**Hand-over note: semi-enclosed belt-driven linear axis**

The customer is a specialist maker of modules for assembly lines and sells through dealers. They want a horizontal axis that a dealer can ship complete, bolt down and later repair on site. They expect to sell 500 a year. Works cost should stay under €800 without the servo.

**Performance**
- Stroke 700 mm, payload 65 kg, top speed 2000 mm/s.
- 7 m/s² with full payload, and one full stroke every 3 s.
- Repeatability ±0.04 mm.
- The load isn't always centred. It may sit wholly over either row of load holes.

**Given interfaces**
- Servo: 750 W, 220 V, 2.39 Nm, 3000 rpm, with brake, 136 mm long. Flange 80 mm square, pilot 70, four holes on a 90 circle, plain shaft 19 x 40 with M5 in its end.
- Their controller expects 40 mm of travel per motor turn.
- The dealers' brackets suit a body 170 mm wide with its load face 97 mm above the bed. The face has two rows 158 mm apart, each with M8 at 104 and 140 mm centres and a 6 mm dowel hole in the middle.
- The bed has two rows of five M6, rows 140 mm apart, pitch 210 mm, and two 6 mm pins on the centre line, 630 mm apart.

**Room and mass**
- At most 1250 mm long and 240 mm wide, with motor and plugs.
- Load plates overhang the ends, so nothing may stand above the load face.
- Under 25 kg.

**Use**
- Dry assembly halls. Dust and chips fall from above and must not drop onto guides or belt. Full sealing isn't asked for.
- Home and two limit signals at 24 V, and an earth point on the body.
- The controller brakes the axis in normal running. The end stops must catch a jogging error at 0.3 m/s with full payload and the motor still pushing.
- A dealer must be able to change any belt or sensor with hand keys, with the axis on its bed and the motor in place.

## Design

## What the numbers ask for

The lead fixes speed and thrust. 3000 rpm x 40 mm gives 2000 mm/s, and 2.39 Nm x 2π / 0.04 m gives 375 N, about 368 N after friction.

Payload and carriage weigh about 67 kg, so 7 m/s² takes 67 x 7 = 470 N, or about 500 N with the rotating parts. I set the drive's torque limit to 200%, which leaves about 730 N at the carriage. A stroke has 0.57 s of speeding up and braking, so the mean load is 500 x √(0.57/3) = 220 N, below the rated thrust.

With the load over one row, 638 N acts 79 mm off centre.

## Where the load passes the cover, and where the motor goes

| Question | Chosen | Rejected | Why it loses |
|---|---|---|---|
| Keeping chips out | Fixed lid; the carriage passes under it and rises on both sides | Moving steel strip | Another wearing part for dealers, and sealing isn't asked for |
| Guides | Two rails, 102 mm apart | One central rail | It would take 638 N x 79 mm = 50 Nm of roll, and stand where the belt runs |
| 40 mm a turn | Short belt stage, 2.75:1 | Main pulley on the motor shaft | 40 mm is eight AT5 teeth: 12.7 mm pitch diameter, on a 19 mm shaft |
| | | Gearbox in line with the drive shaft | 72 mm housing + about 60 gearbox + 136 motor = 268 mm, over the 240 allowed |
| Base | Extrusion | Milled from solid | The 170 x 54 x 906 blank weighs 22 kg, and most of it would become chips; the cost aim rules it out |

The short belt lets the motor lie crosswise behind the drive end and fold back across the body. Its 80 mm flange fits below the load face.

Lengthwise, the stroke, a 156 mm carriage, 5 mm of spare travel at each end, two 20 mm buffers and two 12 mm end blocks make 930 mm. The drive adds 171.

## Carriage and guides

The carriage leaves the body through slots 22 mm high. Its ledges, 12 mm thick, carry the load holes. With the load over one row, the near rail's two blocks take 638 x (79 + 51) / 102 = 813 N. Bending is worst where the deck meets the keel that holds the belt, 7 mm thick over a length of 112 mm: the other rail's 175 N x 80 mm gives 15 MPa.

The far blocks bear on a shoulder in the carriage and the near ones have 0.3 mm of play, so the rails don't fight each other.

## Two belts and their tension

**Main belt.** AT5, 35 mm wide, on a 22-tooth pulley that moves it 110 mm a turn. Then 110 x 28 / 77 = 40 mm. Pretension is 900 N a run. With the carriage near the drive end, the short run takes nearly all of the 730 N: one side rises to about 1610 N, or falls to about 190 N when pushing the other way. The eleven teeth in mesh should bear 970 N at full speed, an estimate still to be tested.

**Short belt.** AT3, 32 mm wide. At the torque limit it pulls 4.78 Nm / 13.4 mm = 358 N. Tensioned to 190 N a run, its slack side keeps only about 10 N.

**Belt ends.** Both lie in one toothed bar in the carriage, so pretension stays in the bar, and along the travel the carriage takes only the thrust. Each end has its own pad, closed from above.

**Drive shaft.** The main belt pulls with up to 1610 + 880 = 2490 N, the short belt with 356 N the other way, outside the bearings. That gives 42 Nm at the main pulley, or about 130 MPa in the 16 mm seat with its keyway. C45 yields only above about 300 MPa, but the shaft turns under this load: fatigue at the keyway has to be worked out before release, then tested. The floating 6002 carries 2490 x 27 / 55.5 + 356 x 39.5 / 55.5 = 1460 N. The 6003 locates the shaft. End screws clamp both pulleys axially, so that the keys lose no motion; repeatability needs that. Whether friction holds the 730 N x 17.5 mm = 12.8 Nm has to be worked out from the screws' preload.

**Idler.** Twenty-four teeth on two 6001 bearings round a fixed 12 mm axle. With the carriage at the idler end and driven towards it, the runs round the idler rise to about 1200 N. Each bearing then carries 1200 N, 12.75 mm from the middle of the axle's support: 1200 x 12.75 / 170 mm³ = 90 MPa. The mount slides in the base's channel with 0.6 mm of play. Two jack screws between the belt's runs push it, with 3 mm of adjustment either way.

## Pieces at 500 a year

The cost aim favours two kinds of saving: long sections that arrive nearly finished, and covers and brackets bent without dies of their own.

| Pieces | Material | Process | What it asks of the shape |
|---|---|---|---|
| Base, lid | 6063-T6 | Extruded, sawn, machined | Constant section; hollows under the rails |
| Carriage | 6061-T6 | Extruded, milled | Seats and ledges cut afterwards |
| End blocks, pulley housing, motor plate, idler mount, tension block | 6061-T6 | Milled | Both end blocks share one outline |
| Belt clamp, pads | 6061-T6 | Milled | Straight tooth gaps; stepped pad |
| Four pulleys | 6061-T6 | Turned from toothed bar | Teeth run the full face |
| Main and idler flanges | DC01 | Laser-cut, pressed | 1 mm sheet, staked on |
| Motor and end flanges, spacers, sleeve, washers | 11SMnPb30 | Turned | Plain rings and discs |
| Drive shaft, idler axle | C45 | Turned, milled, ground | Steps fall towards both shaft ends |
| Bearing cap | 6061-T6 | Turned | Round, four holes |
| Side cover, top plate | 5052-H32 | Laser-cut; shell bent, cover welded | 2 and 3 mm sheet |
| Nut plate | S235 | Laser-cut, tapped | Flat |
| Sensor brackets, flag | DC01 | Laser-cut, bent | One or two bends |

Bought: servo, size 20 rails with four blocks, belts, bearings, clamp collar, buffers, sensors, plugs and fasteners.

The end blocks, pulley housing, motor plate and belt clamp each sit on two 5 mm dowels, one in a hole and one in a slot. The slot takes up the error in their distance, so a dealer can fit any spare.

## Leads

No cable moves. Motor power and encoder have short leads with keyed plugs. The three sensors sit on brackets held in the far side groove, each with its own lead and plug; a P-clip takes any pull. The anodised base has an M4 earth screw with a serrated washer.

## Building it, and changing a belt

1. Rails, blocks and idler go into the base.
2. The drive end is built as a unit, then doweled and screwed on.
3. The carriage goes on with its belt clamp. The main belt is threaded, clamped and tensioned, and the idler end block closes the base.
4. Motor, pulleys and short belt follow, then sensors, lid and covers.

For a new short belt, the side cover and the motor pulley's end flange come off, and the motor slides in by up to 1.5 mm. Both pulleys stay on. For a new main belt, the lid, top plate and idler end block come off; the carriage stays on its rails. A load plate that bridges both ledges must come off first.

## Check against the note

| Target | Verdict |
|---|---|
| 700 mm stroke | Met; 5 mm more to each buffer |
| 2000 mm/s, 40 mm a turn | Met |
| 65 kg at 7 m/s², a stroke every 3 s | Met on thrust: 500 N of 730, mean 220 of 368. Belt and guide life to be tested |
| Load over one row | Carriage met on strength, 15 MPa under the weight against about 240 at yield; guides and base to be worked out with the load accelerating, for which the customer must give its height, then tested |
| ±0.04 mm | To be tested; there is no linear scale |
| Servo, bracket and bed interfaces | Sizes met; the bed screws are reached with the lid off. For the bed's pins the base has a round hole at the idler end and a slot along the travel at the drive end. Two round holes would jam on an error of a few hundredths in the 630 mm; the slot takes up 0.5 mm either way. Missed: a tolerance on the 158 mm between the load face's two round dowel holes. It has to be worked out from the holes and pins of the dealers' brackets, and the model doesn't have it. A bracket's fit on two pins is then to be tested |
| 1250 x 240 mm | Met: 1101 x 211 mm with screw heads and plugs |
| Nothing above the load face | Met: the lid is 8 mm lower |
| Under 25 kg | Met by estimate, about 22 kg; to be weighed |
| Chips from above | Met for chips that fall straight: the lid reaches nearly 10 mm past both rails |
| Home, limits, earth | Met: three 24 V sensors, the limits switching 3 mm before the buffers, and an M4 earth screw |
| Stop at 0.3 m/s, motor pushing | To be tested; on paper 3 J + 730 N x 10 mm = 10.3 J, against an estimated 14 J for a buffer pair |
| Belts and sensors changed on the bed | Met, with the load plate off for the main belt |
| €800 | Not costed; the pieces must be priced before release. Extrusions, toothed bar, bent sheet and the shared end-block outline serve it |

Weak spots still open:
- The buffers can't stop full speed, where the payload alone carries 130 J. The controller's position limits must. What catches the axis if the drive fails at speed is a question for the customer, not answered yet.
- The side slots have no seal. Fine dust can enter, and a finger can reach the belt, so the machine needs a fence. The customer has yet to confirm one.
- The short belt's slack run is nearly empty at the torque limit. Tooth jumping must be tested there. The cure is more tension, but the servo's shaft already carries 356 N, and its maker must first state the permitted load.

design.py (build123d, millimetres) builds the pieces and their assembly, and ends with product, the parts list, where each made piece names the folder of its shop programs. Its other words: bodies: what moves as one, the first standing still; joins: how the copies of a body hold; joints: a tree, each at 0 in the pose drawn; flexible: thin and springy; stops: copies that meet at the end of a range; couples: gears, screws, belts and cables; cables: drawn only; order: each copy with the way it comes from, and how far; show: about six seconds of the product at work; stands: false if it is held, hung or bolted down; mounted: what a wall, door or bench holds; carries: the load of its use; yearly: how many are made in a year; spec: the ratings, loads, sizes and flows of such a product; drives: what moves each axis; tools: tool points with their payload. Part 1 of 3:

FILE: design.py
"""Semi-enclosed belt-driven linear axis, 170 class: 700 mm stroke, 40 mm lead, 750 W servo.

X runs from the idler end to the drive end, Y across the body, Z up from its underside.
Round pieces are built about their own Z, which lies along +Y in the product.
"""
import math
from collections import namedtuple

from build123d import *


# Metric threads by their size, and the breaks on mouths and edges
PITCH = {3: 0.5, 4: 0.7, 5: 0.8, 6: 1.0, 8: 1.25}
CORE = {3: 2.5, 4: 3.3, 5: 4.2, 6: 5.0, 8: 6.8}
CLEAR = {3: 3.4, 4: 4.5, 5: 5.5, 6: 6.6}
COUNTERBORE = {4: 8.0, 5: 9.5}
BREAK, LEAD_IN = 0.3, 0.5
DOWEL_D, DOWEL_L, DOWEL_DEPTH = 5, 12, 6.5
# Of each pair of ISO 2338 m6 dowels the first stands in a hole, and the second in a slot that takes up the error in their distance
DOWEL_SLOT_W, DOWEL_FLOAT = DOWEL_D + 0.04, 1

# The body's outline, shared by base, lid and end blocks
LENGTH, WIDTH, HEIGHT = 930, 170, 97
END_T = 12
PROFILE_L = LENGTH - 2 * END_T
SIDE_Y = WIDTH / 2
FOOT_Y, FOOT_Z = 84, 6
KNEE_Z, WALL_Z, LIP_Z = 46, 54, 76
SHOULDER_Y, SHOULDER_Z, SHOULDER_R = 68, 82, 3
CROWN_Y, CROWN_Z = 45, 89
LEAN = (SIDE_Y - SHOULDER_Y) / (SHOULDER_Z - KNEE_Z)
GROOVE_Z, GROOVE_W = 33, 4
NUT_WAY_Y, NUT_WAY_H = (79.4, 83.5), 5.8  # takes ISO 4032 M3 nuts
BAND_Z, BAND_DEPTH = (12, 24), 0.8
DIE_R = 0.5

# Base
WALL_LIP_Y, WALL_Y = 74, 77
WALL_LIP_Z = 41
RELIEF_Y, RELIEF_Z = 33, 1
FLOOR_Z, TROUGH_Y, TROUGH_Z, TROUGH_R = 9, 63, 10, 6  # the radius backs the end screws
CHANNEL_Y, SEAT_Z, DATUM_H = 36.5, 32, 3
VOID_Y, VOID_Z, PORT_Y, PORT_Z = (41, 58.5), (4.5, 22), 53, 17
MOUNT_PITCH, MOUNT_Y, SPOT_D, SPOT_Z = 210, 70, 12, 9
MOUNT_HOLES = [(PROFILE_L / 2 + k * MOUNT_PITCH, s * MOUNT_Y) for s in (-1, 1) for k in range(-2, 3)]
BASE_PIN_D, BASE_DOWEL_DEPTH = 6, 7
BASE_SLOT_W = BASE_PIN_D + 0.04  # the bed's second pin stands in a slot along the travel
BASE_PINS = [(PROFILE_L / 2 + s * 1.5 * MOUNT_PITCH, 0) for s in (-1, 1)]

# Size 20 low-profile ball guides: rail 20 x 15 with M5 at 60, block 42 x 28 with M5 at 32 x 32
RAIL_W, RAIL_H, RAIL_L, RAIL_PITCH, RAIL_COUNT, RAIL_WEB = 20, 15, 890, 60, 15, 6.5
RAIL_X, RAIL_Y, RAIL_CAP_T = 462, 51, 2.5  # the wipers stay on the rails with the buffers squeezed
BLOCK_W, BLOCK_H, BLOCK_L, BLOCK_STEEL_L, BLOCK_GAP, BLOCK_GRID, BLOCK_THREAD = 42, 28, 67, 46, 6, 32, 7
BLOCK_X = 42
RAIL_STATIONS = [(k - (RAIL_COUNT - 1) / 2) * RAIL_PITCH for k in range(RAIL_COUNT)]
RAIL_HOLES = [(RAIL_X - END_T + x, s * RAIL_Y) for s in (-1, 1) for x in RAIL_STATIONS]
BLOCK_PATTERN = [(a * BLOCK_GRID / 2, b * BLOCK_GRID / 2) for a in (-1, 1) for b in (-1, 1)]
BLOCK_PLACES = [(a * BLOCK_X, b * RAIL_Y) for a in (-1, 1) for b in (-1, 1)]

# Lid
LID_SCREW_X, LID_SCREW_Y, LID_SEAT_Z = 22, 27, 85
LINE_W, LINE_DEPTH, LIP_LINE_Z = 1.2, 0.4, 79
LID_GAP = 0.5  # to each end block, so that it lifts off by one end
LID_T, RIB_Z, RIB_W = 3, 83, 12
LID_HOLES = [(x, s * LID_SCREW_Y) for x in (LID_SCREW_X - END_T, PROFILE_L + END_T - LID_SCREW_X) for s in (-1, 1)]

# End blocks; holes are (y, z)
END_SCREWS = {5: [(-60, 11), (60, 11)], 4: [(-78.5, 45), (78.5, 45)]}
END_THREAD = {5: 12, 4: 10.5}
HEAD_SINK = 0.5
NOTCH_Y = 80.5
END_DOWELS = [(s * RAIL_Y, 27) for s in (-1, 1)]
SHELF_X, SHELF_Y, SHELF_Z, SHELF_R = 28, 35, 74, 2
BUFFERS = [(-48, 68), (48, 68)]
BUFFER_D, BUFFER_L, BUFFER_STUD, BUFFER_THREAD = 15, 20, 6, 7.2
WINDOW_Z, WINDOW_R = (23, 73.5), 4.5  # passes the belt, and the clamp's nose in an overrun

# Carriage
CARRIAGE_X, CARRIAGE_L = 483, 156
LEDGE_T, LEDGE_Z = 12, 58
LEDGE_Y = SIDE_Y - LEDGE_T / 2
LOAD_HOLES = [(x, s * LEDGE_Y) for s in (-1, 1) for x in (-70, -52, 52, 70)]
LOAD_PINS = [(0, s * LEDGE_Y) for s in (-1, 1)]
LOAD_THREAD, LOAD_PIN_D, LOAD_PIN_DEPTH = 16, 6, 10
DECK_Z = 72  # passes under the lid's shelves
LAND_Y, LAND_Z, LAND_FOOT_Y = (41, 54), 78, 60  # the ribs that meet the buffers
BLOCK_TOP = SEAT_Z + BLOCK_H
DATUM_Y, DATUM_PLAY = RAIL_Y + BLOCK_W / 2, 0.3  # the far blocks bear on their shoulder, the near ones float
KEEL_Y, KEEL_Z, KEEL_LEAD, BELT_WAY_Y, PAD_SEAT_Z = 28.75, 46, 1, 18, 67  # the keel hangs between the blocks and holds the belt clamp
BAY_X, BAY_Y, BAY_R = -34, 29.25, 6.5  # the keel is cut away where it would meet the idler
BLOCK_SCREW_Z = 67
BLOCK_HOLES = [(x + u, y + v) for x, y in BLOCK_PLACES for u, v in BLOCK_PATTERN]
TRAVEL = (END_T + BUFFER_L + CARRIAGE_L / 2, LENGTH - END_T - BUFFER_L - CARRIAGE_L / 2)  # 700 stroke and 5 to each buffer

# Timing belts: pitch, the cords' height over the land, the back, a tooth's tip and height, a pulley gap's floor and depth
Profile = namedtuple("Profile", "name pitch cord back tip height floor depth")
AT5 = Profile("AT5", 5, 0.61, 1.5, 2.5, 1.2, 2.7, 1.25)
AT3 = Profile("AT3", 3, 0.2, 0.8, 1.5, 1.1, 1.6, 1.15)
FLANK_ANGLE = 25

# 28 to 77 teeth of AT3 ahead of 22 of AT5 give 40 mm a motor turn
MAIN_TEETH, IDLER_TEETH, MOTOR_TEETH, LARGE_TEETH = 22, 24, 28, 77
MAIN_BELT_W, MAIN_BELT_TEETH, SHORT_BELT_W, SHORT_BELT_TEETH = 35, 400, 32, 100
MAIN_FACE, SHORT_FACE = 36, 33
FLANGE_T, SPIGOT_L, FLANGE_PLAY = 1, 2, 0.25
FLARE_ANGLE, FLARE_W, FLARE_R = 15, 2.5, 2  # every flange leads the belt in over its rim (ISO 5294)
FLARE_H = FLARE_W * math.tan(math.radians(FLARE_ANGLE))
BEAD_W, BEAD_H, BEAD_TOP = 0.4, 0.2, 0.55  # the rim of a spigot, staked over its flange
MAIN_SPIGOT, IDLER_SPIGOT = 28, 33
MAIN_FLANGE, IDLER_FLANGE, MOTOR_FLANGE = 40, 43, 32
SHAFT_X, SHAFT_Z = 980, 45
SHORT_BELT_Y = -66.5


def pitch_r(teeth, kind):
    return teeth * kind.pitch / math.tau


def tip_r(teeth, kind):
    return pitch_r(teeth, kind) - kind.cord


def centre_distance(teeth_a, teeth_b, belt_teeth, kind):
    """How far apart two pulleys stand in a taut belt."""
    step, free, lean = pitch_r(teeth_a - teeth_b, kind), (belt_teeth - (teeth_a + teeth_b) / 2) * kind.pitch / 2, 0
    for _ in range(5):
        lean = math.atan2(step, free - step * lean)
    return step / math.sin(lean)


MOTOR_X = SHAFT_X + centre_distance(LARGE_TEETH, MOTOR_TEETH, SHORT_BELT_TEETH, AT3)
IDLER_DROP = pitch_r(IDLER_TEETH - MAIN_TEETH, AT5)  # keeps the upper run level
IDLER_X = SHAFT_X - math.sqrt(centre_distance(IDLER_TEETH, MAIN_TEETH, MAIN_BELT_TEETH, AT5) ** 2 - IDLER_DROP**2)
IDLER_Z = SHAFT_Z - IDLER_DROP
BELT_Z = SHAFT_Z + tip_r(MAIN_TEETH, AT5)

# Belt clamp: one toothed bar joins both ends, so its first dowel bears the thrust but not the pretension; the second, in a slot, keeps it in line; x from where the ends butt
CLAMP_X, END_TEETH, CLAMP_T = 27.5, 14, 8
CLAMP_L, CLAMP_Z = 2 * END_TEETH * AT5.pitch, BELT_Z - CLAMP_T
CLAMP_DOWELS, CLAMP_HOLES = [(-47.5, 0), (37.5, 0)], [(-32.5, 0), (22.5, 0)]
CLAMP_DOWEL_IN, CLAMP_SLOT_DEPTH, CLAMP_SINK = 5, 5.5, 4.2
CLAMP_DOWEL_L = 10
KEEL_DOWEL_DEPTH = CLAMP_DOWEL_L - CLAMP_DOWEL_IN  # blind, so that no dowel can drop onto the belt's return run
PAD_X, PAD_W, PAD_WING_X, PAD_R, PAD_SINK_D, BELT_SQUEEZE = (0.5, CLAMP_L / 2), 57, 54, 4.5, 9.4, 0.25
PAD_T, PAD_TONGUE = DECK_Z - PAD_SEAT_Z, PAD_SEAT_Z - BELT_Z - AT5.back + BELT_SQUEEZE
PAD_HOLES, PAD_THREAD = [(x, s * 23) for s in (-1, 1) for x in (8, 45)], 9
PAD_SCREWS = [(CLAMP_X + way * x, y) for way in (-1, 1) for x, y in PAD_HOLES]

# Ball bearings (bore, outside, width), DIN 471 and 472 circlips (groove, other edge, thickness), DIN 6885 keys
B6001, B6002, B6003 = (12, 28, 8), (15, 32, 9), (17, 35, 10)
CLIP_12, CLIP_28 = (11.5, 15.5, 1), (29.4, 24.5, 1.2)
CLIP_PLAY, JOURNAL_OVER, SLIP = 0.1, 0.01, 0.02
IDLER_BORE = B6001[1] - 0.02  # N7, as tight as the bearings' play allows; circlips hold them
KEY_W, KEY_SHAFT_DEPTH, KEY_HUB_DEPTH, MAIN_KEY_L, LARGE_KEY_L = 5, 3, 2.3, 32, 20

# Idler, its mount and the tension block; x from the idler's axis
IDLER_BEARING_Y = 8
AXLE_FLATS = 8
MOUNT_W, MOUNT_T, MOUNT_X = 57, 9, (-15, 66)
FOOT_PLAY, FOOT_CHAMFER = 0.6, 3  # the foot slides between the channel's walls, which keep the idler square
FOOT_W = 2 * CHANNEL_Y - FOOT_PLAY
CHEEK_T, CHEEK_X, CHEEK_Z, AXLE_PLAY, AXLE_END_PLAY, AXLE_THREAD = 7.5, 15, 48, 0.1, 0.4, 10
CHEEK_Y = MOUNT_W / 2 - CHEEK_T
AXLE_SHOULDER_Y, AXLE_SCREW_Y = CHEEK_Y - AXLE_END_PLAY / 2, CHEEK_Y + CHEEK_T / 2
POST_L, POST_Y, POST_Z = 14, 19, 44.5
LOCK_SLOTS, IDLER_ADJUST = [(x, s * 27) for x in (26, 42) for s in (-1, 1)], 3
JACK_Y, JACK_Z, JACK_L = 23.75, 40, 25  # between the belt's runs, where a key swings 70 degrees and a driver 26 across lies in line
TENSION_X, TENSION_L, TENSION_T, TENSION_SINK = 87, 30, 12, 7
TENSION_HOLES = [(x, y) for x in (-8, 8) for y in (-10, 10)]
FLOOR_HOLES = [(IDLER_X - END_T + x, y) for x, y in LOCK_SLOTS + [(TENSION_X + x, y) for x, y in TENSION_HOLES]]

# Pulley housing, motor plate and top plate; x and z from the drive shaft's axis
HOUSING_X = (LENGTH - SHAFT_X, 25)
DRIVE_Y, DRIVE_Z, PLATE_T = 40, 40, 8
NEAR_Y = PLATE_T - DRIVE_Y
POCKET_X, POCKET_Y, POCKET_Z, POCKET_R = 22, 20.5, -27, 8.5
HOUSING_SCREWS = [(s * 26.5, z) for z in (-29, 22) for s in (-1, 1)]  # (y, z)
HOUSING_DOWELS = [(s * 26.5, -4) for s in (-1, 1)]  # (y, z)
PLATE_SCREWS = [(x, z) for z in (-30, 30) for x in (-28, 8)]
PLATE_DOWELS = [(-10, -30), (-10, 30)]
PLATE_THREAD, PLATE_SINK, SMALL_THREAD = 13, 5, 9
PLATE_X, PLATE_TOP, PLATE_NOTCH = 117, 43, (105, 38)
SHAFT_HOLE_D, PILOT_PLAY, PILOT_DEPTH, PULLEY_HOLE_D, MOTOR_ADJUST = 30, 0.2, 3.5, 48, 1.5
TOP_L, TOP_T, TOP_R, TOP_SINK_D = 80, 3, 1.5, 7.6
TOP_SCREWS = [(a * 31, b * 35) for b in (-1, 1) for a in (-1, 1)]
TOP_X = HOUSING_X[0] + TOP_L / 2
CAP_D, CAP_T, CAP_SPIGOT_L, CAP_PLAY, CAP_GRID, CAP_RECESS_D, CAP_WALL = 48, 8, 3, 0.1, 28, 24, 2
CAP_HOLES = [(a * CAP_GRID / 2, b * CAP_GRID / 2) for a in (-1, 1) for b in (-1, 1)]
NUT_PLATE_W, NUT_PLATE_T, NUT_PLATE_R, NUT_ARM_W, NUT_BRIDGE_W, NUT_BAY_R = 74, 8, 4, 10.5, 12, 15
EAR_X, EAR_W, EAR_H = (107, 112), 18, 9  # the jack screw in this ear draws the nut plate, and the motor with it
MOTOR_JACK_Y = -DRIVE_Y - NUT_PLATE_T / 2

# Drive shaft, as places along Y
SEAT_D, COLLAR_D, SLEEVE_D, SPACER_D, IDLER_SPACER_D, SPACER_PLAY = 16, 21, 22, 20, 16, 0.1
COLLAR_Y = (NEAR_Y + B6003[2], -MAIN_FACE / 2 - SPIGOT_L)
FAR_BEARING_Y = 24
HUB_Y, HUB_D, RECESS_D, RECESS_DEPTH = -42, 30, 56, 14.5
LARGE_FACE_Y = SHORT_BELT_Y - SHORT_FACE / 2
WASHER_Y, WASHER_D, WASHER_T = LARGE_FACE_Y + RECESS_DEPTH, 20, 5
FAR_WASHER_Y = FAR_BEARING_Y + B6002[2]
STEP_BACK = 0.5  # each seat stops short, so that the end screws clamp both pulleys and their keys lose no motion
SHAFT_Y, SHAFT_THREAD = (WASHER_Y + STEP_BACK, FAR_WASHER_Y - STEP_BACK), 12
KEYS = [(0, MAIN_KEY_L), ((SHAFT_Y[0] + HUB_Y) / 2, LARGE_KEY_L)]

# Servo with the 80 mm flange: pilot 70, four holes on a 90 circle, plain shaft 19 x 40 with M5 in its end
FLANGE_W, FLANGE_L, FLANGE_CORNER_D, PILOT_D, PILOT_L, MOTOR_PCD, MOTOR_HOLE_D = 80, 6, 100, 70, 3, 90, 6
MOTOR_SHAFT_D, MOTOR_SHAFT_L, MOTOR_SHAFT_THREAD = 19, 40, 12.5
MOTOR_L, MOTOR_W, MOTOR_FLAT, MOTOR_BARREL_D, MOTOR_SEAMS = 136, 76, 36, 68, (62, 112)
MOTOR_STUDS = {(0, -1, 0): [(-12, -38, 131), (13, -38, 105)], (-1, 0, 0): [(-38, -9, 94)]}  # small sunk screws, by the face of the case
ROTOR = [(19, 12), (42, 54), (17, 72), (52, 78), (12, 119), (36, 121), (8, 126)]  # (diameter, to): shaft, magnets, brake disc, encoder disc
MOTOR_GRID = MOTOR_PCD / math.sqrt(2)
MOTOR_HOLES = [(a * MOTOR_GRID / 2, b * MOTOR_GRID / 2) for a in (-1, 1) for b in (-1, 1)]
HOODS = [(123, 12, 7, 26), (106, 12, 8, 24)]  # encoder and power connector: place along the motor, width, stand-off, height
HOOD_RELIEF = 1.5
NAMEPLATE, NAMEPLATE_Z = (24, 38, 0.3), 31  # the recess on top of the stator: across, along, deep

# Motor pulley: a clamp collar shuts its slit sleeve on the shaft; z from the belt's middle
HUB_SLEEVE_D, HUB_SLIT_W, RING_T, RING_PLAY = 24, 1.5, 2, 0.05
CLAMP_COLLAR_D, CLAMP_COLLAR_L, COLLAR_SCREW_X, COLLAR_SCREW_Y = 45, 12, 16.5, 4.5
HUB_END_Z, SHAFT_END_Z = SHORT_FACE / 2 + RING_T + CLAMP_COLLAR_L, NEAR_Y - MOTOR_SHAFT_L - SHORT_BELT_Y
END_FLANGE_T, END_PILOT_D, END_PILOT_L, END_PILOT_PLAY, END_SINK_D = 3, 14, 2, 0.1, 11.6

# Transmission cover; x and z from the drive shaft's axis
COVER_X, COVER_H, COVER_DEPTH, COVER_T, COVER_R = (-49, 119), 84, 53, 2, 8
COVER_Y = -DRIVE_Y - COVER_DEPTH
COVER_SCREW_Y, COVER_THREAD = -DRIVE_Y + PLATE_T / 2, 9.5
COVER_SCREWS, COVER_HOLE_D = (-18, 18), 5
TONGUE_L, TONGUE_Y, TONGUE_SLOT_W = 74, (-45, -32.5), 4
TONGUE_Z = DRIVE_Z - COVER_T

# Home and limit sensors in the far groove, and their flag
SENSOR_Y, SENSOR_Z, SENSOR_HOLES = 98, 20, 19
SENSOR_W, SENSOR_L, SENSOR_H, SENSOR_FOOT, FORK_L, FORK_GAP, FORK_DEPTH = 13.4, 26, 15, 3, 7, 5, 9
BRACKET_L, BRACKET_T, BRACKET_Y, BRACKET_Z, BRACKET_HOLES = 30, 3, 108, 40, 18
LEAD_SLOT_W, LEAD_SLOT_R = 6, 2.5
ENTRY_X, ENTRY_D, ENTRY_DEPTH = 745, 7, 2  # a bracket's two nuts enter the groove here, already on their screws
FLAG_L, FLAG_T, FLAG_Z, FLAG_STEP_Z, FLAG_SCREW_Z, FLAG_HOLES, FLAG_THREAD = 24, 2, (28, 81), 62, 75, 14, 8
LIMIT_LEAD, HOME_LEAD = 3, 40
SENSORS_X = (TRAVEL[0] + LIMIT_LEAD - FLAG_L / 2, TRAVEL[1] - HOME_LEAD + FLAG_L / 2, TRAVEL[1] - LIMIT_LEAD + FLAG_L / 2)
BOOT_D, BOOT_L, SENSOR_LEAD_D = 4.5, 5, 3
MOTOR_PLUG, SENSOR_PLUG = (24, 15, 12), (18, 9, 7)  # long, wide, high
MOTOR_PLUG_X, SENSOR_PLUG_X, SENSOR_PLUGS_Y = 968, 905, (91, 113, 102)

# Lead clips, the leads' clamp and the base's earth screw, in the far wall's band
BAND_Y, BAND_MIDDLE = SIDE_Y - BAND_DEPTH, sum(BAND_Z) / 2
LEAD_CLIPS_X, LEAD_CLIP_W, LEAD_CLIP_Z = (220, 455, 690), 10, 3
LEAD_CLAMP_X, LEAD_CLAMP_T, LEAD_EYE, LEAD_EYE_D = 870, 2, (10.5, 5.4), 6.8  # the eye lies below the screw and off the wall
EARTH_X, EARTH_END = 895, (970, 110)
LUG_D, LUG_HOLE_D, LUG_T, LUG_L, LUG_BARREL_D, TOOTHED_WASHER_T = 8, 4.3, 0.8, 15, 4, 0.5

LOW = (Align.CENTER, Align.CENTER, Align.MIN)
HIGH = (Align.CENTER, Align.CENTER, Align.MAX)


# ---------------------------------------------------------------- sketches and hole shapes

def outline(corners):
    """A face through corners (u, v) or (u, v, radius)."""
    with BuildSketch() as sketch:
        with BuildLine():
            Polyline(*[c[:2] for c in corners], close=True)
        make_face()
        for u, v, radius in (c for c in corners if len(c) == 3):
            fillet(sketch.vertices().sort_by_distance((u, v, 0))[0], radius)
    return sketch.sketch


def both_sides(half):
    """Corners of a whole section from those of its +Y half."""
    return half + [(-c[0], *c[1:]) for c in reversed(half)]


def side_y(z):
    """Where the leaning side stands at a height."""
    return SIDE_Y - (z - KNEE_Z) * LEAN


def turned(corners):
    """A solid of revolution about Z from corners (radius, z)."""
    with BuildPart() as part:
        revolve(Plane.XZ * outline(corners), Axis.Z)
    return part.part


def tapped(d, depth, through=False):
    """A tapped hole down from z = 0, with its countersink and, if blind, three pitches of core hole."""
    end = [(0, -depth)] if through else [(CORE[d] / 2, -depth), (CORE[d] / 2, -depth - 3 * PITCH[d]), (0, -depth - 3 * PITCH[d])]
    return turned([(0, 0), (d / 2 + BREAK, 0), (d / 2, -BREAK), (d / 2, -depth), *end])


def reamed(d, depth, run_on=True):
    """An H7 hole down from z = 0, with its lead-in and the drill's run-on below it."""
    end = [(d / 2 - 0.1, -depth), (d / 2 - 0.1, -depth - 1), (0, -depth - 1)] if run_on else [(0, -depth)]
    return turned([(0, 0), (d / 2 + BREAK, 0), (d / 2, -BREAK), (d / 2, -depth), *end])


def dowel_slot(depth, w=DOWEL_SLOT_W):
    """A dowel's seat down from z = 0, with its lead-in: close across, and free along X."""
    with BuildPart() as part:
        with BuildSketch():
            SlotCenterToCenter(DOWEL_FLOAT, w)
        extrude(amount=-depth)
        with BuildSketch():
            SlotCenterToCenter(DOWEL_FLOAT, w + 2 * BREAK)
        extrude(amount=-BREAK, taper=45)
    return part.part


def dowel_seats(pair, depth, slot_depth=None):
    """The hole and the slot for a pair of dowels (u, v), down from z = 0; the slot points at the hole."""
    (u0, v0), (u1, v1) = pair
    return [Location((u0, v0)) * reamed(DOWEL_D, depth), Location((u1, v1), math.degrees(math.atan2(v1 - v0, u1 - u0))) * dowel_slot(slot_depth or depth)]


def sunk(d, sink, depth):
    """A clearance hole down from z = 0, counterbored for a cap screw."""
    return turned([(0, 0), (COUNTERBORE[d] / 2, 0), (COUNTERBORE[d] / 2, -sink), (CLEAR[d] / 2, -sink), (CLEAR[d] / 2, -depth), (0, -depth)])


def facing(normal, points):
    """Places on a face whose outward normal is given."""
    return [Plane(origin=p, z_dir=normal).location for p in points]


def gap(kind, back):
    """A tooth gap that reaches from back, outside the line u = 0, to its floor inside it."""
    mouth = kind.floor / 2 + (kind.depth + back) * math.tan(math.radians(FLANK_ANGLE))
    return outline([(-kind.depth, -kind.floor / 2), (back, -mouth), (back, mouth), (-kind.depth, kind.floor / 2)])


def pulley_bar(teeth, kind):
    """The section of toothed pulley bar; a tooth lies on +X."""
    with BuildSketch() as sketch:
        Circle(tip_r(teeth, kind))
        with PolarLocations(tip_r(teeth, kind), teeth, start_angle=180 / teeth):
            add(gap(kind, 0.1), mode=Mode.SUBTRACT)
    return sketch.sketch


# ---------------------------------------------------------------- body

def base_section(stock=0.0):
    """The base's outer corners and its two voids, with stock on the underside and the rail seats."""
    rail_y, (nut_in, nut_out) = RAIL_Y - RAIL_W / 2, NUT_WAY_Y
    half = [
        (RELIEF_Y, RELIEF_Z), (RELIEF_Y + RELIEF_Z + stock, -stock), (FOOT_Y - stock * (SIDE_Y - FOOT_Y) / FOOT_Z, -stock), (SIDE_Y, FOOT_Z),
        (SIDE_Y, BAND_Z[0]), (SIDE_Y - BAND_DEPTH, BAND_Z[0] + BAND_DEPTH), (SIDE_Y - BAND_DEPTH, BAND_Z[1] - BAND_DEPTH), (SIDE_Y, BAND_Z[1]),
        (SIDE_Y, GROOVE_Z - GROOVE_W / 2, DIE_R), (nut_out, GROOVE_Z - GROOVE_W / 2), (nut_out, GROOVE_Z - NUT_WAY_H / 2), (nut_in, GROOVE_Z - NUT_WAY_H / 2, DIE_R),
        (nut_in, GROOVE_Z + NUT_WAY_H / 2, DIE_R), (nut_out, GROOVE_Z + NUT_WAY_H / 2), (nut_out, GROOVE_Z + GROOVE_W / 2), (SIDE_Y, GROOVE_Z + GROOVE_W / 2, DIE_R),
        (SIDE_Y, KNEE_Z), (side_y(WALL_Z), WALL_Z, 1), (WALL_LIP_Y, WALL_Z, DIE_R), (WALL_LIP_Y, WALL_LIP_Z), (WALL_Y, WALL_LIP_Z - (WALL_Y - WALL_LIP_Y)),
        (WALL_Y, TROUGH_Z, DIE_R), (TROUGH_Y, TROUGH_Z, TROUGH_R), (TROUGH_Y, SEAT_Z + stock), (rail_y + stock, SEAT_Z + stock), (rail_y + stock, SEAT_Z + DATUM_H),
        (CHANNEL_Y, SEAT_Z + DATUM_H, 1), (CHANNEL_Y, FLOOR_Z, 3)]
    void = [(VOID_Y[0], VOID_Z[0], 2), (PORT_Y, VOID_Z[0], 2), (PORT_Y, PORT_Z, 2), (VOID_Y[1], PORT_Z, 2), (VOID_Y[1], VOID_Z[1], 2), (VOID_Y[0], VOID_Z[1], 2)]
    return both_sides(half), [void, [(-y, z, r) for y, z, r in reversed(void)]]


def make_base():
    corners, voids = base_section()
    with BuildPart() as part:
        with BuildSketch(Plane.YZ):
            add(outline(corners))
            add([outline(void) for void in voids], mode=Mode.SUBTRACT)
        extrude(amount=PROFILE_L)
        with Locations([(x, y, SEAT_Z) for x, y in RAIL_HOLES]):
            add(tapped(5, SEAT_Z - VOID_Z[1], through=True), mode=Mode.SUBTRACT)
        with Locations(facing((0, 0, -1), [(x, y, RELIEF_Z) for x, y in FLOOR_HOLES])):
            add(tapped(5, FLOOR_Z, through=True), mode=Mode.SUBTRACT)
        # The spot facer of each mounting hole scallops the wall's lip on its way down
        with Locations([(x, y, WALL_Z) for x, y in MOUNT_HOLES]):
            CounterBoreHole(CLEAR[6] / 2, SPOT_D / 2, WALL_Z - SPOT_Z, WALL_Z)
        with Locations(facing((0, 0, -1), [(*BASE_PINS[0], RELIEF_Z)])):
            add(reamed(BASE_PIN_D, FLOOR_Z), mode=Mode.SUBTRACT)
        with Locations(Plane((*BASE_PINS[1], RELIEF_Z), x_dir=(1, 0, 0), z_dir=(0, 0, -1))):
            add(dowel_slot(FLOOR_Z, BASE_SLOT_W), mode=Mode.SUBTRACT)
        with Locations(facing((0, 1, 0), [(x - END_T, BAND_Y, BAND_MIDDLE) for x in (LEAD_CLAMP_X, EARTH_X)])):
            add(tapped(4, BAND_Y - WALL_Y, through=True), mode=Mode.SUBTRACT)
        with Locations(facing((0, 1, 0), [(ENTRY_X - END_T + s * BRACKET_HOLES / 2, SIDE_Y, GROOVE_Z) for s in (-1, 1)])):
            Hole(ENTRY_D / 2, ENTRY_DEPTH)
        for x, way in ((0, -1), (PROFILE_L, 1)):
            for d, holes in END_SCREWS.items():
                with Locations(facing((way, 0, 0), [(x, y, z) for y, z in holes])):
                    add(tapped(d, END_THREAD[d]), mode=Mode.SUBTRACT)
            with Locations(facing((way, 0, 0), [(x, y, z) for y, z in END_DOWELS])):
                add(reamed(DOWEL_D, BASE_DOWEL_DEPTH, run_on=False), mode=Mode.SUBTRACT)
    return part.part


def lid_section():
    under, rib = CROWN_Z - LID_T, (LID_SCREW_Y - RIB_W / 2, LID_SCREW_Y + RIB_W / 2)
    line = [(side_y(z) - depth, z) for z, depth in ((LIP_LINE_Z - LINE_W / 2, 0), (LIP_LINE_Z, LINE_DEPTH), (LIP_LINE_Z + LINE_W / 2, 0))]
    return both_sides([
        (rib[0] - LID_T, under), (rib[0], RIB_Z), (rib[1], RIB_Z), (rib[1] + LID_T, under), (CROWN_Y - 0.5, under),
        (SHOULDER_Y - 2, SHOULDER_Z - 2.5, 1), (side_y(LIP_Z) - LID_T, LIP_Z, DIE_R), (side_y(LIP_Z), LIP_Z, DIE_R), *line, (SHOULDER_Y, SHOULDER_Z, SHOULDER_R), (CROWN_Y, CROWN_Z),
        (LID_SCREW_Y + LINE_W / 2, CROWN_Z), (LID_SCREW_Y, CROWN_Z - LINE_DEPTH), (LID_SCREW_Y - LINE_W / 2, CROWN_Z)])


def make_lid():
    with BuildPart() as part:
        extrude(Plane.YZ.offset(LID_GAP) * outline(lid_section()), PROFILE_L - 2 * LID_GAP, dir=(1, 0, 0))
        with Locations([(x, y, CROWN_Z) for x, y in LID_HOLES]):
            add(sunk(4, CROWN_Z - LID_SEAT_Z, CROWN_Z - RIB_Z), mode=Mode.SUBTRACT)
            Cone(COUNTERBORE[4] / 2, COUNTERBORE[4] / 2 + LEAD_IN, LEAD_IN, align=HIGH, mode=Mode.SUBTRACT)
    return part.part


END_OUTLINE = both_sides([(FOOT_Y, 0, 1), (SIDE_Y, FOOT_Z), (SIDE_Y, KNEE_Z), (SHOULDER_Y, SHOULDER_Z, SHOULDER_R), (CROWN_Y, CROWN_Z)])
SHELF_OUTLINE = both_sides([(SHELF_Y, SHELF_Z, SHELF_R), (SHELF_Y, RIB_Z, SHELF_R)])


def make_idler_end_block():
    """Its outer face lies at x = 0; the shelf on its inner face carries the lid."""
    with BuildPart() as part:
        with BuildSketch(Plane.YZ):
            add(outline(END_OUTLINE))
            with Locations((-SIDE_Y, GROOVE_Z), (SIDE_Y, GROOVE_Z)):
                SlotOverall(2 * (SIDE_Y - NOTCH_Y), GROOVE_W, mode=Mode.SUBTRACT)
        extrude(amount=END_T)
        extrude(Plane.YZ * outline(SHELF_OUTLINE), SHELF_X, dir=(1, 0, 0))
        for d, holes in END_SCREWS.items():
            with Locations(facing((-1, 0, 0), [(0, y, z) for y, z in holes])):
                add(sunk(d, d + HEAD_SINK, END_T), mode=Mode.SUBTRACT)
        with Locations(Plane.YZ.offset(END_T)):
            add(dowel_seats(END_DOWELS, DOWEL_DEPTH), mode=Mode.SUBTRACT)
        with Locations(facing((1, 0, 0), [(END_T, y, z) for y, z in BUFFERS])):
            add(tapped(4, BUFFER_THREAD), mode=Mode.SUBTRACT)
        with Locations([(LID_SCREW_X, s * LID_SCREW_Y, RIB_Z) for s in (-1, 1)]):
            add(tapped(4, RIB_Z - SHELF_Z, through=True), mode=Mode.SUBTRACT)
    return part.part


def make_drive_end_block():
    """The idler's block with a window for the belt and the holes of the pulley housing."""
    with BuildPart() as part:
        add(make_idler_end_block())
        with BuildSketch(Plane.YZ):
            with Locations((0, sum(WINDOW_Z) / 2)):
                RectangleRounded(2 * POCKET_Y, WINDOW_Z[1] - WINDOW_Z[0], WINDOW_R)
        extrude(amount=END_T, mode=Mode.SUBTRACT)
        with Locations(facing((1, 0, 0), [(END_T, y, SHAFT_Z + z) for y, z in HOUSING_SCREWS])):
            add(sunk(5, 5 + HEAD_SINK, END_T), mode=Mode.SUBTRACT)
        with Locations(Plane((0, 0, SHAFT_Z), x_dir=(0, -1, 0), z_dir=(-1, 0, 0))):
            add(dowel_seats(HOUSING_DOWELS, DOWEL_DEPTH), mode=Mode.SUBTRACT)
    return part.part


# ---------------------------------------------------------------- carriage

def carriage_section(stock=0.0):
    """The carriage's corners, with stock on the ledges and on the seats of blocks, clamp and pads."""
    def half(datum):
        return [(KEEL_Y - KEEL_LEAD, KEEL_Z), (KEEL_Y, KEEL_Z + KEEL_LEAD), (KEEL_Y, BLOCK_TOP - stock),
                (datum - stock, BLOCK_TOP - stock), (datum - stock, LEDGE_Z + LEAD_IN + stock), (datum + LEAD_IN, LEDGE_Z), (SIDE_Y, LEDGE_Z, DIE_R),
                (SIDE_Y, HEIGHT + stock), (SIDE_Y - LEDGE_T, HEIGHT + stock), (SIDE_Y - LEDGE_T, DECK_Z, 1),
                (LAND_FOOT_Y, DECK_Z), (LAND_Y[1], LAND_Z), (LAND_Y[0], LAND_Z, DIE_R), (LAND_Y[0], DECK_Z),
                (KEEL_Y + LEAD_IN, DECK_Z), (KEEL_Y, DECK_Z - LEAD_IN), (KEEL_Y, PAD_SEAT_Z + stock),
                (BELT_WAY_Y + LEAD_IN + stock, PAD_SEAT_Z + stock), (BELT_WAY_Y, PAD_SEAT_Z - LEAD_IN), (BELT_WAY_Y, CLAMP_Z + stock)]
    return half(DATUM_Y) + [(-c[0], *c[1:]) for c in reversed(half(DATUM_Y + DATUM_PLAY))]


BAY_OUTLINE = both_sides([(BAY_Y, -CARRIAGE_L / 2), (BAY_Y, BAY_X, BAY_R)])  # (y, x)


def make_carriage():
    """The belt's way lies open from above, so that its ends are clamped with the carriage on its rails."""
    with BuildPart() as part:
        extrude(Plane.YZ * outline(carriage_section()), CARRIAGE_L / 2, both=True)
        extrude(outline([(x, y, *r) for y, x, *r in BAY_OUTLINE]), DECK_Z, dir=(0, 0, 1), mode=Mode.SUBTRACT)
        with Locations([(x, y, HEIGHT) for x, y in LOAD_HOLES]):
            add(tapped(8, LOAD_THREAD), mode=Mode.SUBTRACT)
        with Locations([(x, y, HEIGHT) for x, y in LOAD_PINS]):
            add(reamed(LOAD_PIN_D, LOAD_PIN_DEPTH), mode=Mode.SUBTRACT)
        with Locations([(x, y, DECK_Z) for x, y in BLOCK_HOLES]):
            add(sunk(5, DECK_Z - BLOCK_SCREW_Z, DECK_Z - BLOCK_TOP), mode=Mode.SUBTRACT)
        with Locations([(CLAMP_X + x, y, CLAMP_Z) for x, y in CLAMP_DOWELS]):
            add(reamed(DOWEL_D, KEEL_DOWEL_DEPTH), mode=Mode.SUBTRACT)
        with Locations(facing((0, 0, -1), [(CLAMP_X + x, y, KEEL_Z) for x, y in CLAMP_HOLES])):
            add(sunk(4, CLAMP_SINK, CLAMP_Z - KEEL_Z), mode=Mode.SUBTRACT)
        with Locations([(x, y, PAD_SEAT_Z) for x, y in PAD_SCREWS]):
            add(tapped(4, PAD_THREAD), mode=Mode.SUBTRACT)
        with Locations(facing((0, 1, 0), [(s * FLAG_HOLES / 2, SIDE_Y, FLAG_SCREW_Z) for s in (-1, 1)])):
            add(tapped(3, FLAG_THREAD), mode=Mode.SUBTRACT)
    return part.part


def make_belt_clamp():
    """Lies under fourteen teeth of each end of the belt, its toothed face at z = 0."""
    with BuildPart() as part:
        Box(CLAMP_L, MAIN_BELT_W, CLAMP_T, align=HIGH)
        with BuildSketch(Plane.XZ):
            with GridLocations(AT5.pitch, 1, 2 * END_TEETH, 1):
                add(gap(AT5, 0.1), rotation=90)
        extrude(amount=MAIN_BELT_W / 2, both=True, mode=Mode.SUBTRACT)
        with Locations(facing((0, 0, -1), [(x, y, -CLAMP_T) for x, y in CLAMP_HOLES])):
            add(tapped(4, CLAMP_T, through=True), mode=Mode.SUBTRACT)
        with Locations(Plane((0, 0, -CLAMP_T), x_dir=(1, 0, 0), z_dir=(0, 0, -1))):
            add(dowel_seats(CLAMP_DOWELS, CLAMP_T, CLAMP_SLOT_DEPTH), mode=Mode.SUBTRACT)
    return part.part


PAD_OUTLINE = [(x, y, *r) for y, x, *r in both_sides([(PAD_W / 2, PAD_X[0]), (PAD_W / 2, PAD_WING_X), (MAIN_BELT_W / 2, PAD_WING_X, PAD_R), (MAIN_BELT_W / 2, PAD_X[1])])]


def make_clamp_pad():
    """One for each end of the belt: its wings seat on the carriage at z = 0, and its tongue squeezes the belt's back."""
    with BuildPart() as part:
        extrude(outline(PAD_OUTLINE), PAD_T, dir=(0, 0, 1))
        with Locations((sum(PAD_X) / 2, 0)):
            Box(PAD_X[1] - PAD_X[0], MAIN_BELT_W, PAD_TONGUE, align=HIGH)
        with Locations([(x, y, PAD_T) for x, y in PAD_HOLES]):
            CounterSinkHole(CLEAR[4] / 2, PAD_SINK_D / 2, counter_sink_angle=90)
    return part.part


# ---------------------------------------------------------------- pulleys

def spigots(d, face, staked):
    """The core of a flanged pulley: a spigot at each end, its rim staked or as turned."""
    r, seat, end = d / 2, face / 2 + FLANGE_T, face / 2 + SPIGOT_L
    rim = [(r, seat), (r + BEAD_W, seat), (r + BEAD_W, seat + BEAD_H), (r - BEAD_TOP, end)] if staked else [(r, end)]
    return turned([(0, -end), *[(u, -z) for u, z in reversed(rim)], *rim, (0, end)])


def bore(d, z0, z1):
    """A bore along Z with a lead-in at each end."""
    return turned([(0, z0), (d / 2 + LEAD_IN, z0), (d / 2, z0 + LEAD_IN), (d / 2, z1 - LEAD_IN), (d / 2 + LEAD_IN, z1), (0, z1)])


def keyway(w, reach, length):
    with BuildPart() as part:
        Box(reach, w, length, align=(Align.MIN, Align.CENTER, Align.CENTER))
    return part.part


def make_main_pulley(staked=True):
    end = MAIN_FACE / 2 + SPIGOT_L
    with BuildPart() as part:
        extrude(pulley_bar(MAIN_TEETH, AT5), MAIN_FACE / 2, both=True)
        add(spigots(MAIN_SPIGOT, MAIN_FACE, staked))
        add(bore(SEAT_D, -end, end), mode=Mode.SUBTRACT)
        add(keyway(KEY_W, SEAT_D / 2 + KEY_HUB_DEPTH, 2 * end), mode=Mode.SUBTRACT)
    return part.part


def make_motor_pulley():
    """Its bore stops on the shaft's end."""
    r, face = MOTOR_SHAFT_D / 2, SHORT_FACE / 2
    with BuildPart() as part:
        extrude(pulley_bar(MOTOR_TEETH, AT3), face, both=True)
        Cylinder(HUB_SLEEVE_D / 2, HUB_END_Z, align=LOW)
        chamfer(part.edges().sort_by(Axis.Z)[-1], LEAD_IN)
        add(turned([(0, SHAFT_END_Z), (r, SHAFT_END_Z), (r, HUB_END_Z - LEAD_IN), (r + LEAD_IN, HUB_END_Z), (0, HUB_END_Z)]), mode=Mode.SUBTRACT)
        Hole(CLEAR[5] / 2)
        with Locations((0, 0, -face)):
            Cylinder(END_PILOT_D / 2, END_PILOT_L + STEP_BACK, align=LOW, mode=Mode.SUBTRACT)
        with Locations((0, 0, HUB_END_Z)):
            Box(MOTOR_FLANGE, HUB_SLIT_W, CLAMP_COLLAR_L + RING_T - STEP_BACK, align=HIGH, mode=Mode.SUBTRACT)
    return part.part


def make_idler_pulley(staked=True):
    end, groove = MAIN_FACE / 2 + SPIGOT_L, CLIP_28[2] + CLIP_PLAY
    with BuildPart() as part:
        extrude(pulley_bar(IDLER_TEETH, AT5), MAIN_FACE / 2, both=True)
        add(spigots(IDLER_SPIGOT, MAIN_FACE, staked))
        add(bore(IDLER_BORE, -end, end), mode=Mode.SUBTRACT)
        with Locations([(0, 0, s * (IDLER_BEARING_Y + B6001[2] + groove / 2)) for s in (-1, 1)]):
            Cylinder(CLIP_28[0] / 2, groove, mode=Mode.SUBTRACT)
    return part.part


def make_large_pulley():
    """Its outer face lies at z = 0, recessed for the end washer; the hub faces the bearing."""
    end = HUB_Y - LARGE_FACE_Y
    with BuildPart() as part:
        extrude(pulley_bar(LARGE_TEETH, AT3), SHORT_FACE)
        Cylinder(HUB_D / 2, end, align=LOW)
        Cylinder(RECESS_D / 2, RECESS_DEPTH, align=LOW, mode=Mode.SUBTRACT)
        add(bore(SEAT_D, RECESS_DEPTH, end), mode=Mode.SUBTRACT)
        add(keyway(KEY_W, SEAT_D / 2 + KEY_HUB_DEPTH, 2 * end), mode=Mode.SUBTRACT)
    return part.part


def ring(outside, inside, length, edge=0.0):
    with BuildPart() as part:
        Cylinder(outside / 2, length, align=LOW)
        Hole(inside / 2)
        if edge:
            chamfer(part.edges().filter_by(GeomType.CIRCLE), edge)
    return part.part


def flange_faces(outside, inside, beyond=0.0):
    """Corners (radius, z) of a pressed flange's belt side and of its back, from inside to beyond its rim."""
    flare, knee, rim = math.radians(FLARE_ANGLE), outside / 2 - FLARE_W, outside / 2 + beyond
    rise = (rim - knee) * math.tan(flare)
    return ([(inside / 2, 0), (knee, 0, FLARE_R + FLANGE_T), (rim, rise)],
            [(inside / 2, FLANGE_T), (knee - FLANGE_T * math.tan(flare / 2), FLANGE_T, FLARE_R), (rim, rise + FLANGE_T / math.cos(flare))])


def pressed_flange(outside, spigot):
    """Its belt side lies at z = 0, and its rim flares away from the belt."""
    belt_side, back = flange_faces(outside, spigot + FLANGE_PLAY)
    return turned(belt_side + back[::-1])


def make_main_flange():
    return pressed_flange(MAIN_FLANGE, MAIN_SPIGOT)


def make_idler_flange():
    return pressed_flange(IDLER_FLANGE, IDLER_SPIGOT)


def make_motor_flange():
    """Held between the motor pulley's teeth and the clamp collar; its belt side lies at z = 0."""
    r, hole = MOTOR_FLANGE / 2, (HUB_SLEEVE_D + RING_PLAY) / 2
    return turned([(hole + LEAD_IN, 0), (r - FLARE_W, 0), (r, FLARE_H), (r, RING_T), (hole, RING_T), (hole, LEAD_IN)])


def make_end_flange():
    """Screwed to the motor shaft's end, through the pulley. With it off, the short belt slides onto both pulleys."""
    r, pilot = MOTOR_FLANGE / 2, (END_PILOT_D - END_PILOT_PLAY) / 2
    with BuildPart() as part:
        add(turned([(0, -END_PILOT_L), (pilot - BREAK, -END_PILOT_L), (pilot, BREAK - END_PILOT_L), (pilot, 0), (r - FLARE_W, 0), (r, FLARE_H),
                    (r, END_FLANGE_T - BREAK), (r - BREAK, END_FLANGE_T), (0, END_FLANGE_T)]))
        with Locations((0, 0, END_FLANGE_T)):
            CounterSinkHole(CLEAR[5] / 2, END_SINK_D / 2, counter_sink_angle=90)
    return part.part


# ---------------------------------------------------------------- drive end

# The shaft's steps (diameter, from, to): large pulley, 6003 journal (k6), collar, main pulley, 6002 journal (k6)
SHAFT_STEPS = [
    (SEAT_D - SLIP, SHAFT_Y[0], HUB_Y + STEP_BACK), (B6003[0] + JOURNAL_OVER, HUB_Y + STEP_BACK, COLLAR_Y[0]), (COLLAR_D, *COLLAR_Y),
    (SEAT_D - SLIP, COLLAR_Y[1], -COLLAR_Y[1] - STEP_BACK), (B6002[0] + JOURNAL_OVER, -COLLAR_Y[1] - STEP_BACK, SHAFT_Y[1])]


def make_drive_shaft():
    with BuildPart() as part:
        for d, y0, y1 in SHAFT_STEPS:
            with Locations((0, 0, y0)):
                Cylinder(d / 2, y1 - y0, align=LOW)
        rims = part.edges().filter_by(GeomType.CIRCLE).group_by(Axis.Z)
        chamfer(rims[0] + rims[-1], LEAD_IN)
        rims = part.edges().filter_by(GeomType.CIRCLE).filter_by(lambda e: min(abs(e.center().Z - SHAFT_STEPS[k][2]) for k in (0, 3)) < 0.01)
        chamfer([level.sort_by(SortBy.RADIUS)[-1] for level in rims.group_by(Axis.Z)], BREAK)
        with BuildSketch(Plane.YZ.offset(SEAT_D / 2 - KEY_SHAFT_DEPTH)):
            for y, length in KEYS:
                with Locations((0, y)):
                    SlotOverall(length, KEY_W, rotation=90)
        extrude(amount=KEY_SHAFT_DEPTH, mode=Mode.SUBTRACT)
        with Locations(facing((0, 0, -1), [(0, 0, SHAFT_Y[0])]), (0, 0, SHAFT_Y[1])):
            add(tapped(6, SHAFT_THREAD), mode=Mode.SUBTRACT)
    return part.part


# Turned rings: outside, bore, length
SLEEVE = (SLEEVE_D, B6003[0] + SPACER_PLAY, NEAR_Y - HUB_Y)
PULLEY_SPACER = (SPACER_D, B6002[0] + SPACER_PLAY, FAR_BEARING_Y + COLLAR_Y[1])
IDLER_SPACER = (IDLER_SPACER_D, B6001[0] + SPACER_PLAY, 2 * IDLER_BEARING_Y)
END_WASHER = (WASHER_D, CLEAR[6], WASHER_T)


def make_shaft_sleeve():
    return ring(*SLEEVE, BREAK)


def make_pulley_spacer():
    return ring(*PULLEY_SPACER, BREAK)


def make_end_washer():
    return ring(*END_WASHER, BREAK)


def make_pulley_housing():
    """The pulley drops in from above. Both H7 seats are bored in line, and each bearing enters by the lead-in on its own side:
    the 6003 against a shoulder, the 6002 free to float."""
    x0, x1 = HOUSING_X
    with BuildPart() as part:
        with Locations((x0, NEAR_Y, -DRIVE_Z)):
            Box(x1 - x0, DRIVE_Y - NEAR_Y, 2 * DRIVE_Z, align=Align.MIN)
        pocket = outline(both_sides([(POCKET_Y, POCKET_Z, POCKET_R), (POCKET_Y, DRIVE_Z)]))
        extrude(Plane.YZ.offset(x0) * pocket, POCKET_X - x0, dir=(1, 0, 0), mode=Mode.SUBTRACT)
        near, far, depth = B6003[1] / 2, B6002[1] / 2, DRIVE_Y - NEAR_Y
        with Locations(facing((0, -1, 0), [(0, NEAR_Y, 0)])):
            add(turned([(0, 0), (near + LEAD_IN, 0), (near, -LEAD_IN), (near, -B6003[2]), (far, -B6003[2]), (far, LEAD_IN - depth), (far + LEAD_IN, -depth), (0, -depth)]), mode=Mode.SUBTRACT)
        with Locations(facing((0, -1, 0), [(x, NEAR_Y, z) for x, z in PLATE_SCREWS])):
            add(tapped(5, PLATE_THREAD), mode=Mode.SUBTRACT)
        with Locations(facing((0, -1, 0), [(x, NEAR_Y, z) for x, z in PLATE_DOWELS])):
            add(reamed(DOWEL_D, DOWEL_DEPTH), mode=Mode.SUBTRACT)
        with Locations(facing((-1, 0, 0), [(x0, y, z) for y, z in HOUSING_SCREWS])):
            add(tapped(5, END_THREAD[5]), mode=Mode.SUBTRACT)
        with Locations(facing((-1, 0, 0), [(x0, y, z) for y, z in HOUSING_DOWELS])):
            add(reamed(DOWEL_D, DOWEL_DEPTH), mode=Mode.SUBTRACT)
        with Locations(facing((0, 1, 0), [(x, DRIVE_Y, z) for x, z in CAP_HOLES])):
            add(tapped(3, SMALL_THREAD), mode=Mode.SUBTRACT)
        with Locations([(TOP_X + x, y, DRIVE_Z) for x, y in TOP_SCREWS if y > 0]):
            add(tapped(3, SMALL_THREAD), mode=Mode.SUBTRACT)
    return part.part


PLATE_OUTLINE = [(HOUSING_X[0], -DRIVE_Z), (PLATE_X, -DRIVE_Z), (PLATE_X, PLATE_NOTCH[1]), (PLATE_NOTCH[0], PLATE_NOTCH[1], 2.5), (PLATE_NOTCH[0], PLATE_TOP),
                 (HOUSING_X[0] + TOP_L + 4, PLATE_TOP), (HOUSING_X[0] + TOP_L + 4, TONGUE_Z, 2.5), (HOUSING_X[0], TONGUE_Z)]
MOTOR_OFFSET = MOTOR_X - SHAFT_X

def make_motor_plate():
    """Caps the located bearing, and carries the motor in slots; the ear's jack screw tensions the short belt."""
    with BuildPart() as part:
        with BuildSketch(Plane.XZ.offset(-NEAR_Y)):
            add(outline(PLATE_OUTLINE))
            Circle(SHAFT_HOLE_D / 2, mode=Mode.SUBTRACT)
            with Locations((MOTOR_OFFSET, 0)):
                SlotCenterToCenter(2 * MOTOR_ADJUST, PULLEY_HOLE_D, mode=Mode.SUBTRACT)
                with Locations(MOTOR_HOLES):
                    SlotCenterToCenter(2 * MOTOR_ADJUST, CLEAR[5], mode=Mode.SUBTRACT)
        extrude(amount=PLATE_T)
        with BuildSketch(Plane.XZ.offset(-NEAR_Y)):
            with Locations((MOTOR_OFFSET, 0)):
                SlotCenterToCenter(2 * MOTOR_ADJUST, PILOT_D + PILOT_PLAY)
        extrude(amount=PILOT_DEPTH, mode=Mode.SUBTRACT)
        with Locations((sum(EAR_X) / 2, -DRIVE_Y - EAR_H / 2, 0)):
            Box(EAR_X[1] - EAR_X[0], EAR_H, EAR_W)
        with Locations(facing((1, 0, 0), [(EAR_X[1], MOTOR_JACK_Y, 0)])):
            Hole(CLEAR[4] / 2, EAR_X[1] - EAR_X[0])
        with Locations(facing((0, -1, 0), [(x, -DRIVE_Y, z) for x, z in PLATE_SCREWS])):
            add(sunk(5, PLATE_SINK, PLATE_T), mode=Mode.SUBTRACT)
        with Locations(Plane((0, NEAR_Y, 0), x_dir=(1, 0, 0), z_dir=(0, 1, 0))):
            add(dowel_seats(PLATE_DOWELS, PLATE_T), mode=Mode.SUBTRACT)
        with Locations([(TOP_X + x, y, TONGUE_Z) for x, y in TOP_SCREWS if y < 0]):
            add(tapped(3, SMALL_THREAD), mode=Mode.SUBTRACT)
        with Locations(facing((1, 0, 0), [(PLATE_X, COVER_SCREW_Y, z) for z in COVER_SCREWS])):
            add(tapped(4, COVER_THREAD), mode=Mode.SUBTRACT)
    return part.part


def make_top_plate():
    with BuildPart() as part:
        with BuildSketch():
            RectangleRounded(TOP_L, 2 * DRIVE_Y, TOP_R)
        extrude(amount=TOP_T)
        with Locations([(x, y, TOP_T) for x, y in TOP_SCREWS]):
            CounterSinkHole(CLEAR[3] / 2, TOP_SINK_D / 2, counter_sink_angle=90)
    return part.part


def make_bearing_cap():
    """Hollow over the shaft's end screw."""
    r, spigot = CAP_D / 2, (B6002[1] - CAP_PLAY) / 2
    with BuildPart() as part:
        add(turned([(0, -CAP_SPIGOT_L), (spigot - LEAD_IN, -CAP_SPIGOT_L), (spigot, LEAD_IN - CAP_SPIGOT_L), (spigot, 0), (r, 0), (r, CAP_T - LEAD_IN), (r - LEAD_IN, CAP_T), (0, CAP_T)]))
        with Locations((0, 0, CAP_T - CAP_WALL)):
            Cylinder(CAP_RECESS_D / 2, CAP_T + CAP_SPIGOT_L, align=HIGH, mode=Mode.SUBTRACT)
        with Locations(CAP_HOLES):
            Hole(CLEAR[3] / 2)
    return part.part


def nut_plate_outline():
    half, bay = NUT_PLATE_W / 2, NUT_PLATE_W / 2 - NUT_ARM_W
    arm = [(half, half, NUT_PLATE_R), (-half, half, NUT_PLATE_R), (-half, bay, NUT_PLATE_R), (half - NUT_BRIDGE_W, bay, NUT_BAY_R)]
    return arm + [(x, -y, r) for x, y, r in reversed(arm)]


def make_nut_plate():
    """A U round the motor pulley that takes all four motor screws; the jack screw in its bridge holds it until they are in."""
    with BuildPart() as part:
        extrude(outline(nut_plate_outline()), NUT_PLATE_T, dir=(0, 0, 1))
        with Locations([(x, y, NUT_PLATE_T) for x, y in MOTOR_HOLES]):
            add(tapped(5, NUT_PLATE_T, through=True), mode=Mode.SUBTRACT)
        with Locations(facing((1, 0, 0), [(NUT_PLATE_W / 2, 0, NUT_PLATE_T / 2)])):
            add(tapped(4, NUT_BRIDGE_W, through=True), mode=Mode.SUBTRACT)
    return part.part


def make_cover_shell():
    """A channel with rounded edges, which bears on the motor plate."""
    z, t, inner = COVER_H / 2, COVER_T, COVER_R - COVER_T
    section = [(-DRIVE_Y, z), (COVER_Y, z, COVER_R), (COVER_Y, -z, COVER_R), (-DRIVE_Y, -z),
               (-DRIVE_Y, t - z), (COVER_Y + t, t - z, inner), (COVER_Y + t, z - t, inner), (-DRIVE_Y, z - t)]
    with BuildPart() as part:
        extrude(Plane.YZ.offset(COVER_X[0]) * outline(section), COVER_X[1] - COVER_X[0], dir=(1, 0, 0))
    return part.part


def cover_end(lap):
    """Corners of a plate that fills the shell's end and reaches lap past the motor plate's face."""
    z, y, r = COVER_H / 2 - COVER_T, COVER_Y + COVER_T, COVER_R - COVER_T
    return [(lap - DRIVE_Y, z), (y, z, r), (y, -z, r), (lap - DRIVE_Y, -z)]


def make_cover_front():
    with BuildPart() as part:
        extrude(outline(cover_end(0)), COVER_T, dir=(0, 0, 1))
    return part.part


def make_cover_rear():
    with BuildPart() as part:
        extrude(outline(cover_end(PLATE_T)), COVER_T, dir=(0, 0, 1))
        with Locations([(COVER_SCREW_Y, z) for z in COVER_SCREWS]):
            Hole(COVER_HOLE_D / 2)
    return part.part


def tongue_outline():
    (root, tip), half, slots = TONGUE_Y, TONGUE_SLOT_W / 2, []
    for x, y in sorted((screw for screw in TOP_SCREWS if screw[1] < 0), reverse=True):
        slots += [(x + half, tip), (x + half, y - half, 1), (x - half, y - half, 1), (x - half, tip)]
    return [(-TONGUE_L / 2, root), (TONGUE_L / 2, root), (TONGUE_L / 2, tip, 1), *slots, (-TONGUE_L / 2, tip, 1)]


def make_cover_tongue():
    """Welded under the shell's upper leg; the top plate's two near screws clamp it to the motor plate."""
    with BuildPart() as part:
        extrude(outline(tongue_outline()), COVER_T, dir=(0, 0, 1))
    return part.part


# ---------------------------------------------------------------- idler end

AXLE_GROOVE_Y = IDLER_BEARING_Y + B6001[2]


def make_idler_axle():
    """The bearings slide on (g6); flats at both ends lie in the mount's slots, and their shoulders clear its cheeks."""
    with BuildPart() as part:
        Cylinder((B6001[0] - JOURNAL_OVER) / 2, MOUNT_W)
        chamfer(part.edges().filter_by(GeomType.CIRCLE), LEAD_IN)
        with Locations((0, 0, AXLE_GROOVE_Y), (0, 0, -AXLE_GROOVE_Y - CLIP_12[2] - CLIP_PLAY)):
            add(ring(IDLER_SPACER_D, CLIP_12[0], CLIP_12[2] + CLIP_PLAY), mode=Mode.SUBTRACT)
        with Locations([(0, a * AXLE_FLATS, b * (AXLE_SHOULDER_Y + CHEEK_T)) for a in (-1, 1) for b in (-1, 1)]):
            Box(B6001[0], AXLE_FLATS, 2 * CHEEK_T, mode=Mode.SUBTRACT)
        with Locations(facing((0, 1, 0), [(0, 0, s * AXLE_SCREW_Y) for s in (-1, 1)])):
            Hole(CLEAR[4] / 2)
    return part.part


def make_idler_spacer():
    return ring(*IDLER_SPACER, BREAK)


AXLE_SEAT_Z = IDLER_Z - AXLE_FLATS / 2


def make_idler_mount():
    """Slides in the base's channel: two cheeks for the axle, two posts for the jack screws."""
    x0, x1 = MOUNT_X
    with BuildPart() as part:
        with BuildSketch(Plane.XY.offset(FLOOR_Z)):
            with Locations(((x0 + x1) / 2, 0)):
                Rectangle(x1 - x0, FOOT_W)
            with Locations(LOCK_SLOTS):
                SlotCenterToCenter(2 * IDLER_ADJUST, CLEAR[5], mode=Mode.SUBTRACT)
        extrude(amount=MOUNT_T)
        chamfer(part.edges().filter_by(Axis.X).group_by(Axis.Z)[0].sort_by(SortBy.LENGTH)[-2:], FOOT_CHAMFER)
        with Locations([(0, s * AXLE_SCREW_Y, FLOOR_Z) for s in (-1, 1)]):
            Box(2 * CHEEK_X, CHEEK_T, CHEEK_Z - FLOOR_Z, align=LOW)
        with Locations([(x1 - POST_L / 2, s * (MOUNT_W / 2 + POST_Y) / 2, FLOOR_Z) for s in (-1, 1)]):
            Box(POST_L, MOUNT_W / 2 - POST_Y, POST_Z - FLOOR_Z, align=LOW)
        with Locations((0, 0, AXLE_SEAT_Z)):
            Box(B6001[0] + AXLE_PLAY, MOUNT_W, CHEEK_Z, align=LOW, mode=Mode.SUBTRACT)
        mouths = part.edges().group_by(Axis.Z)[-1].filter_by(lambda e: abs(e.center().X) < CHEEK_X - 1 and abs(e.center().Y) < MOUNT_W / 2 - 1)
        chamfer(mouths, LEAD_IN)
        with Locations([(0, s * AXLE_SCREW_Y, AXLE_SEAT_Z) for s in (-1, 1)]):
            add(tapped(4, AXLE_THREAD), mode=Mode.SUBTRACT)
    return part.part
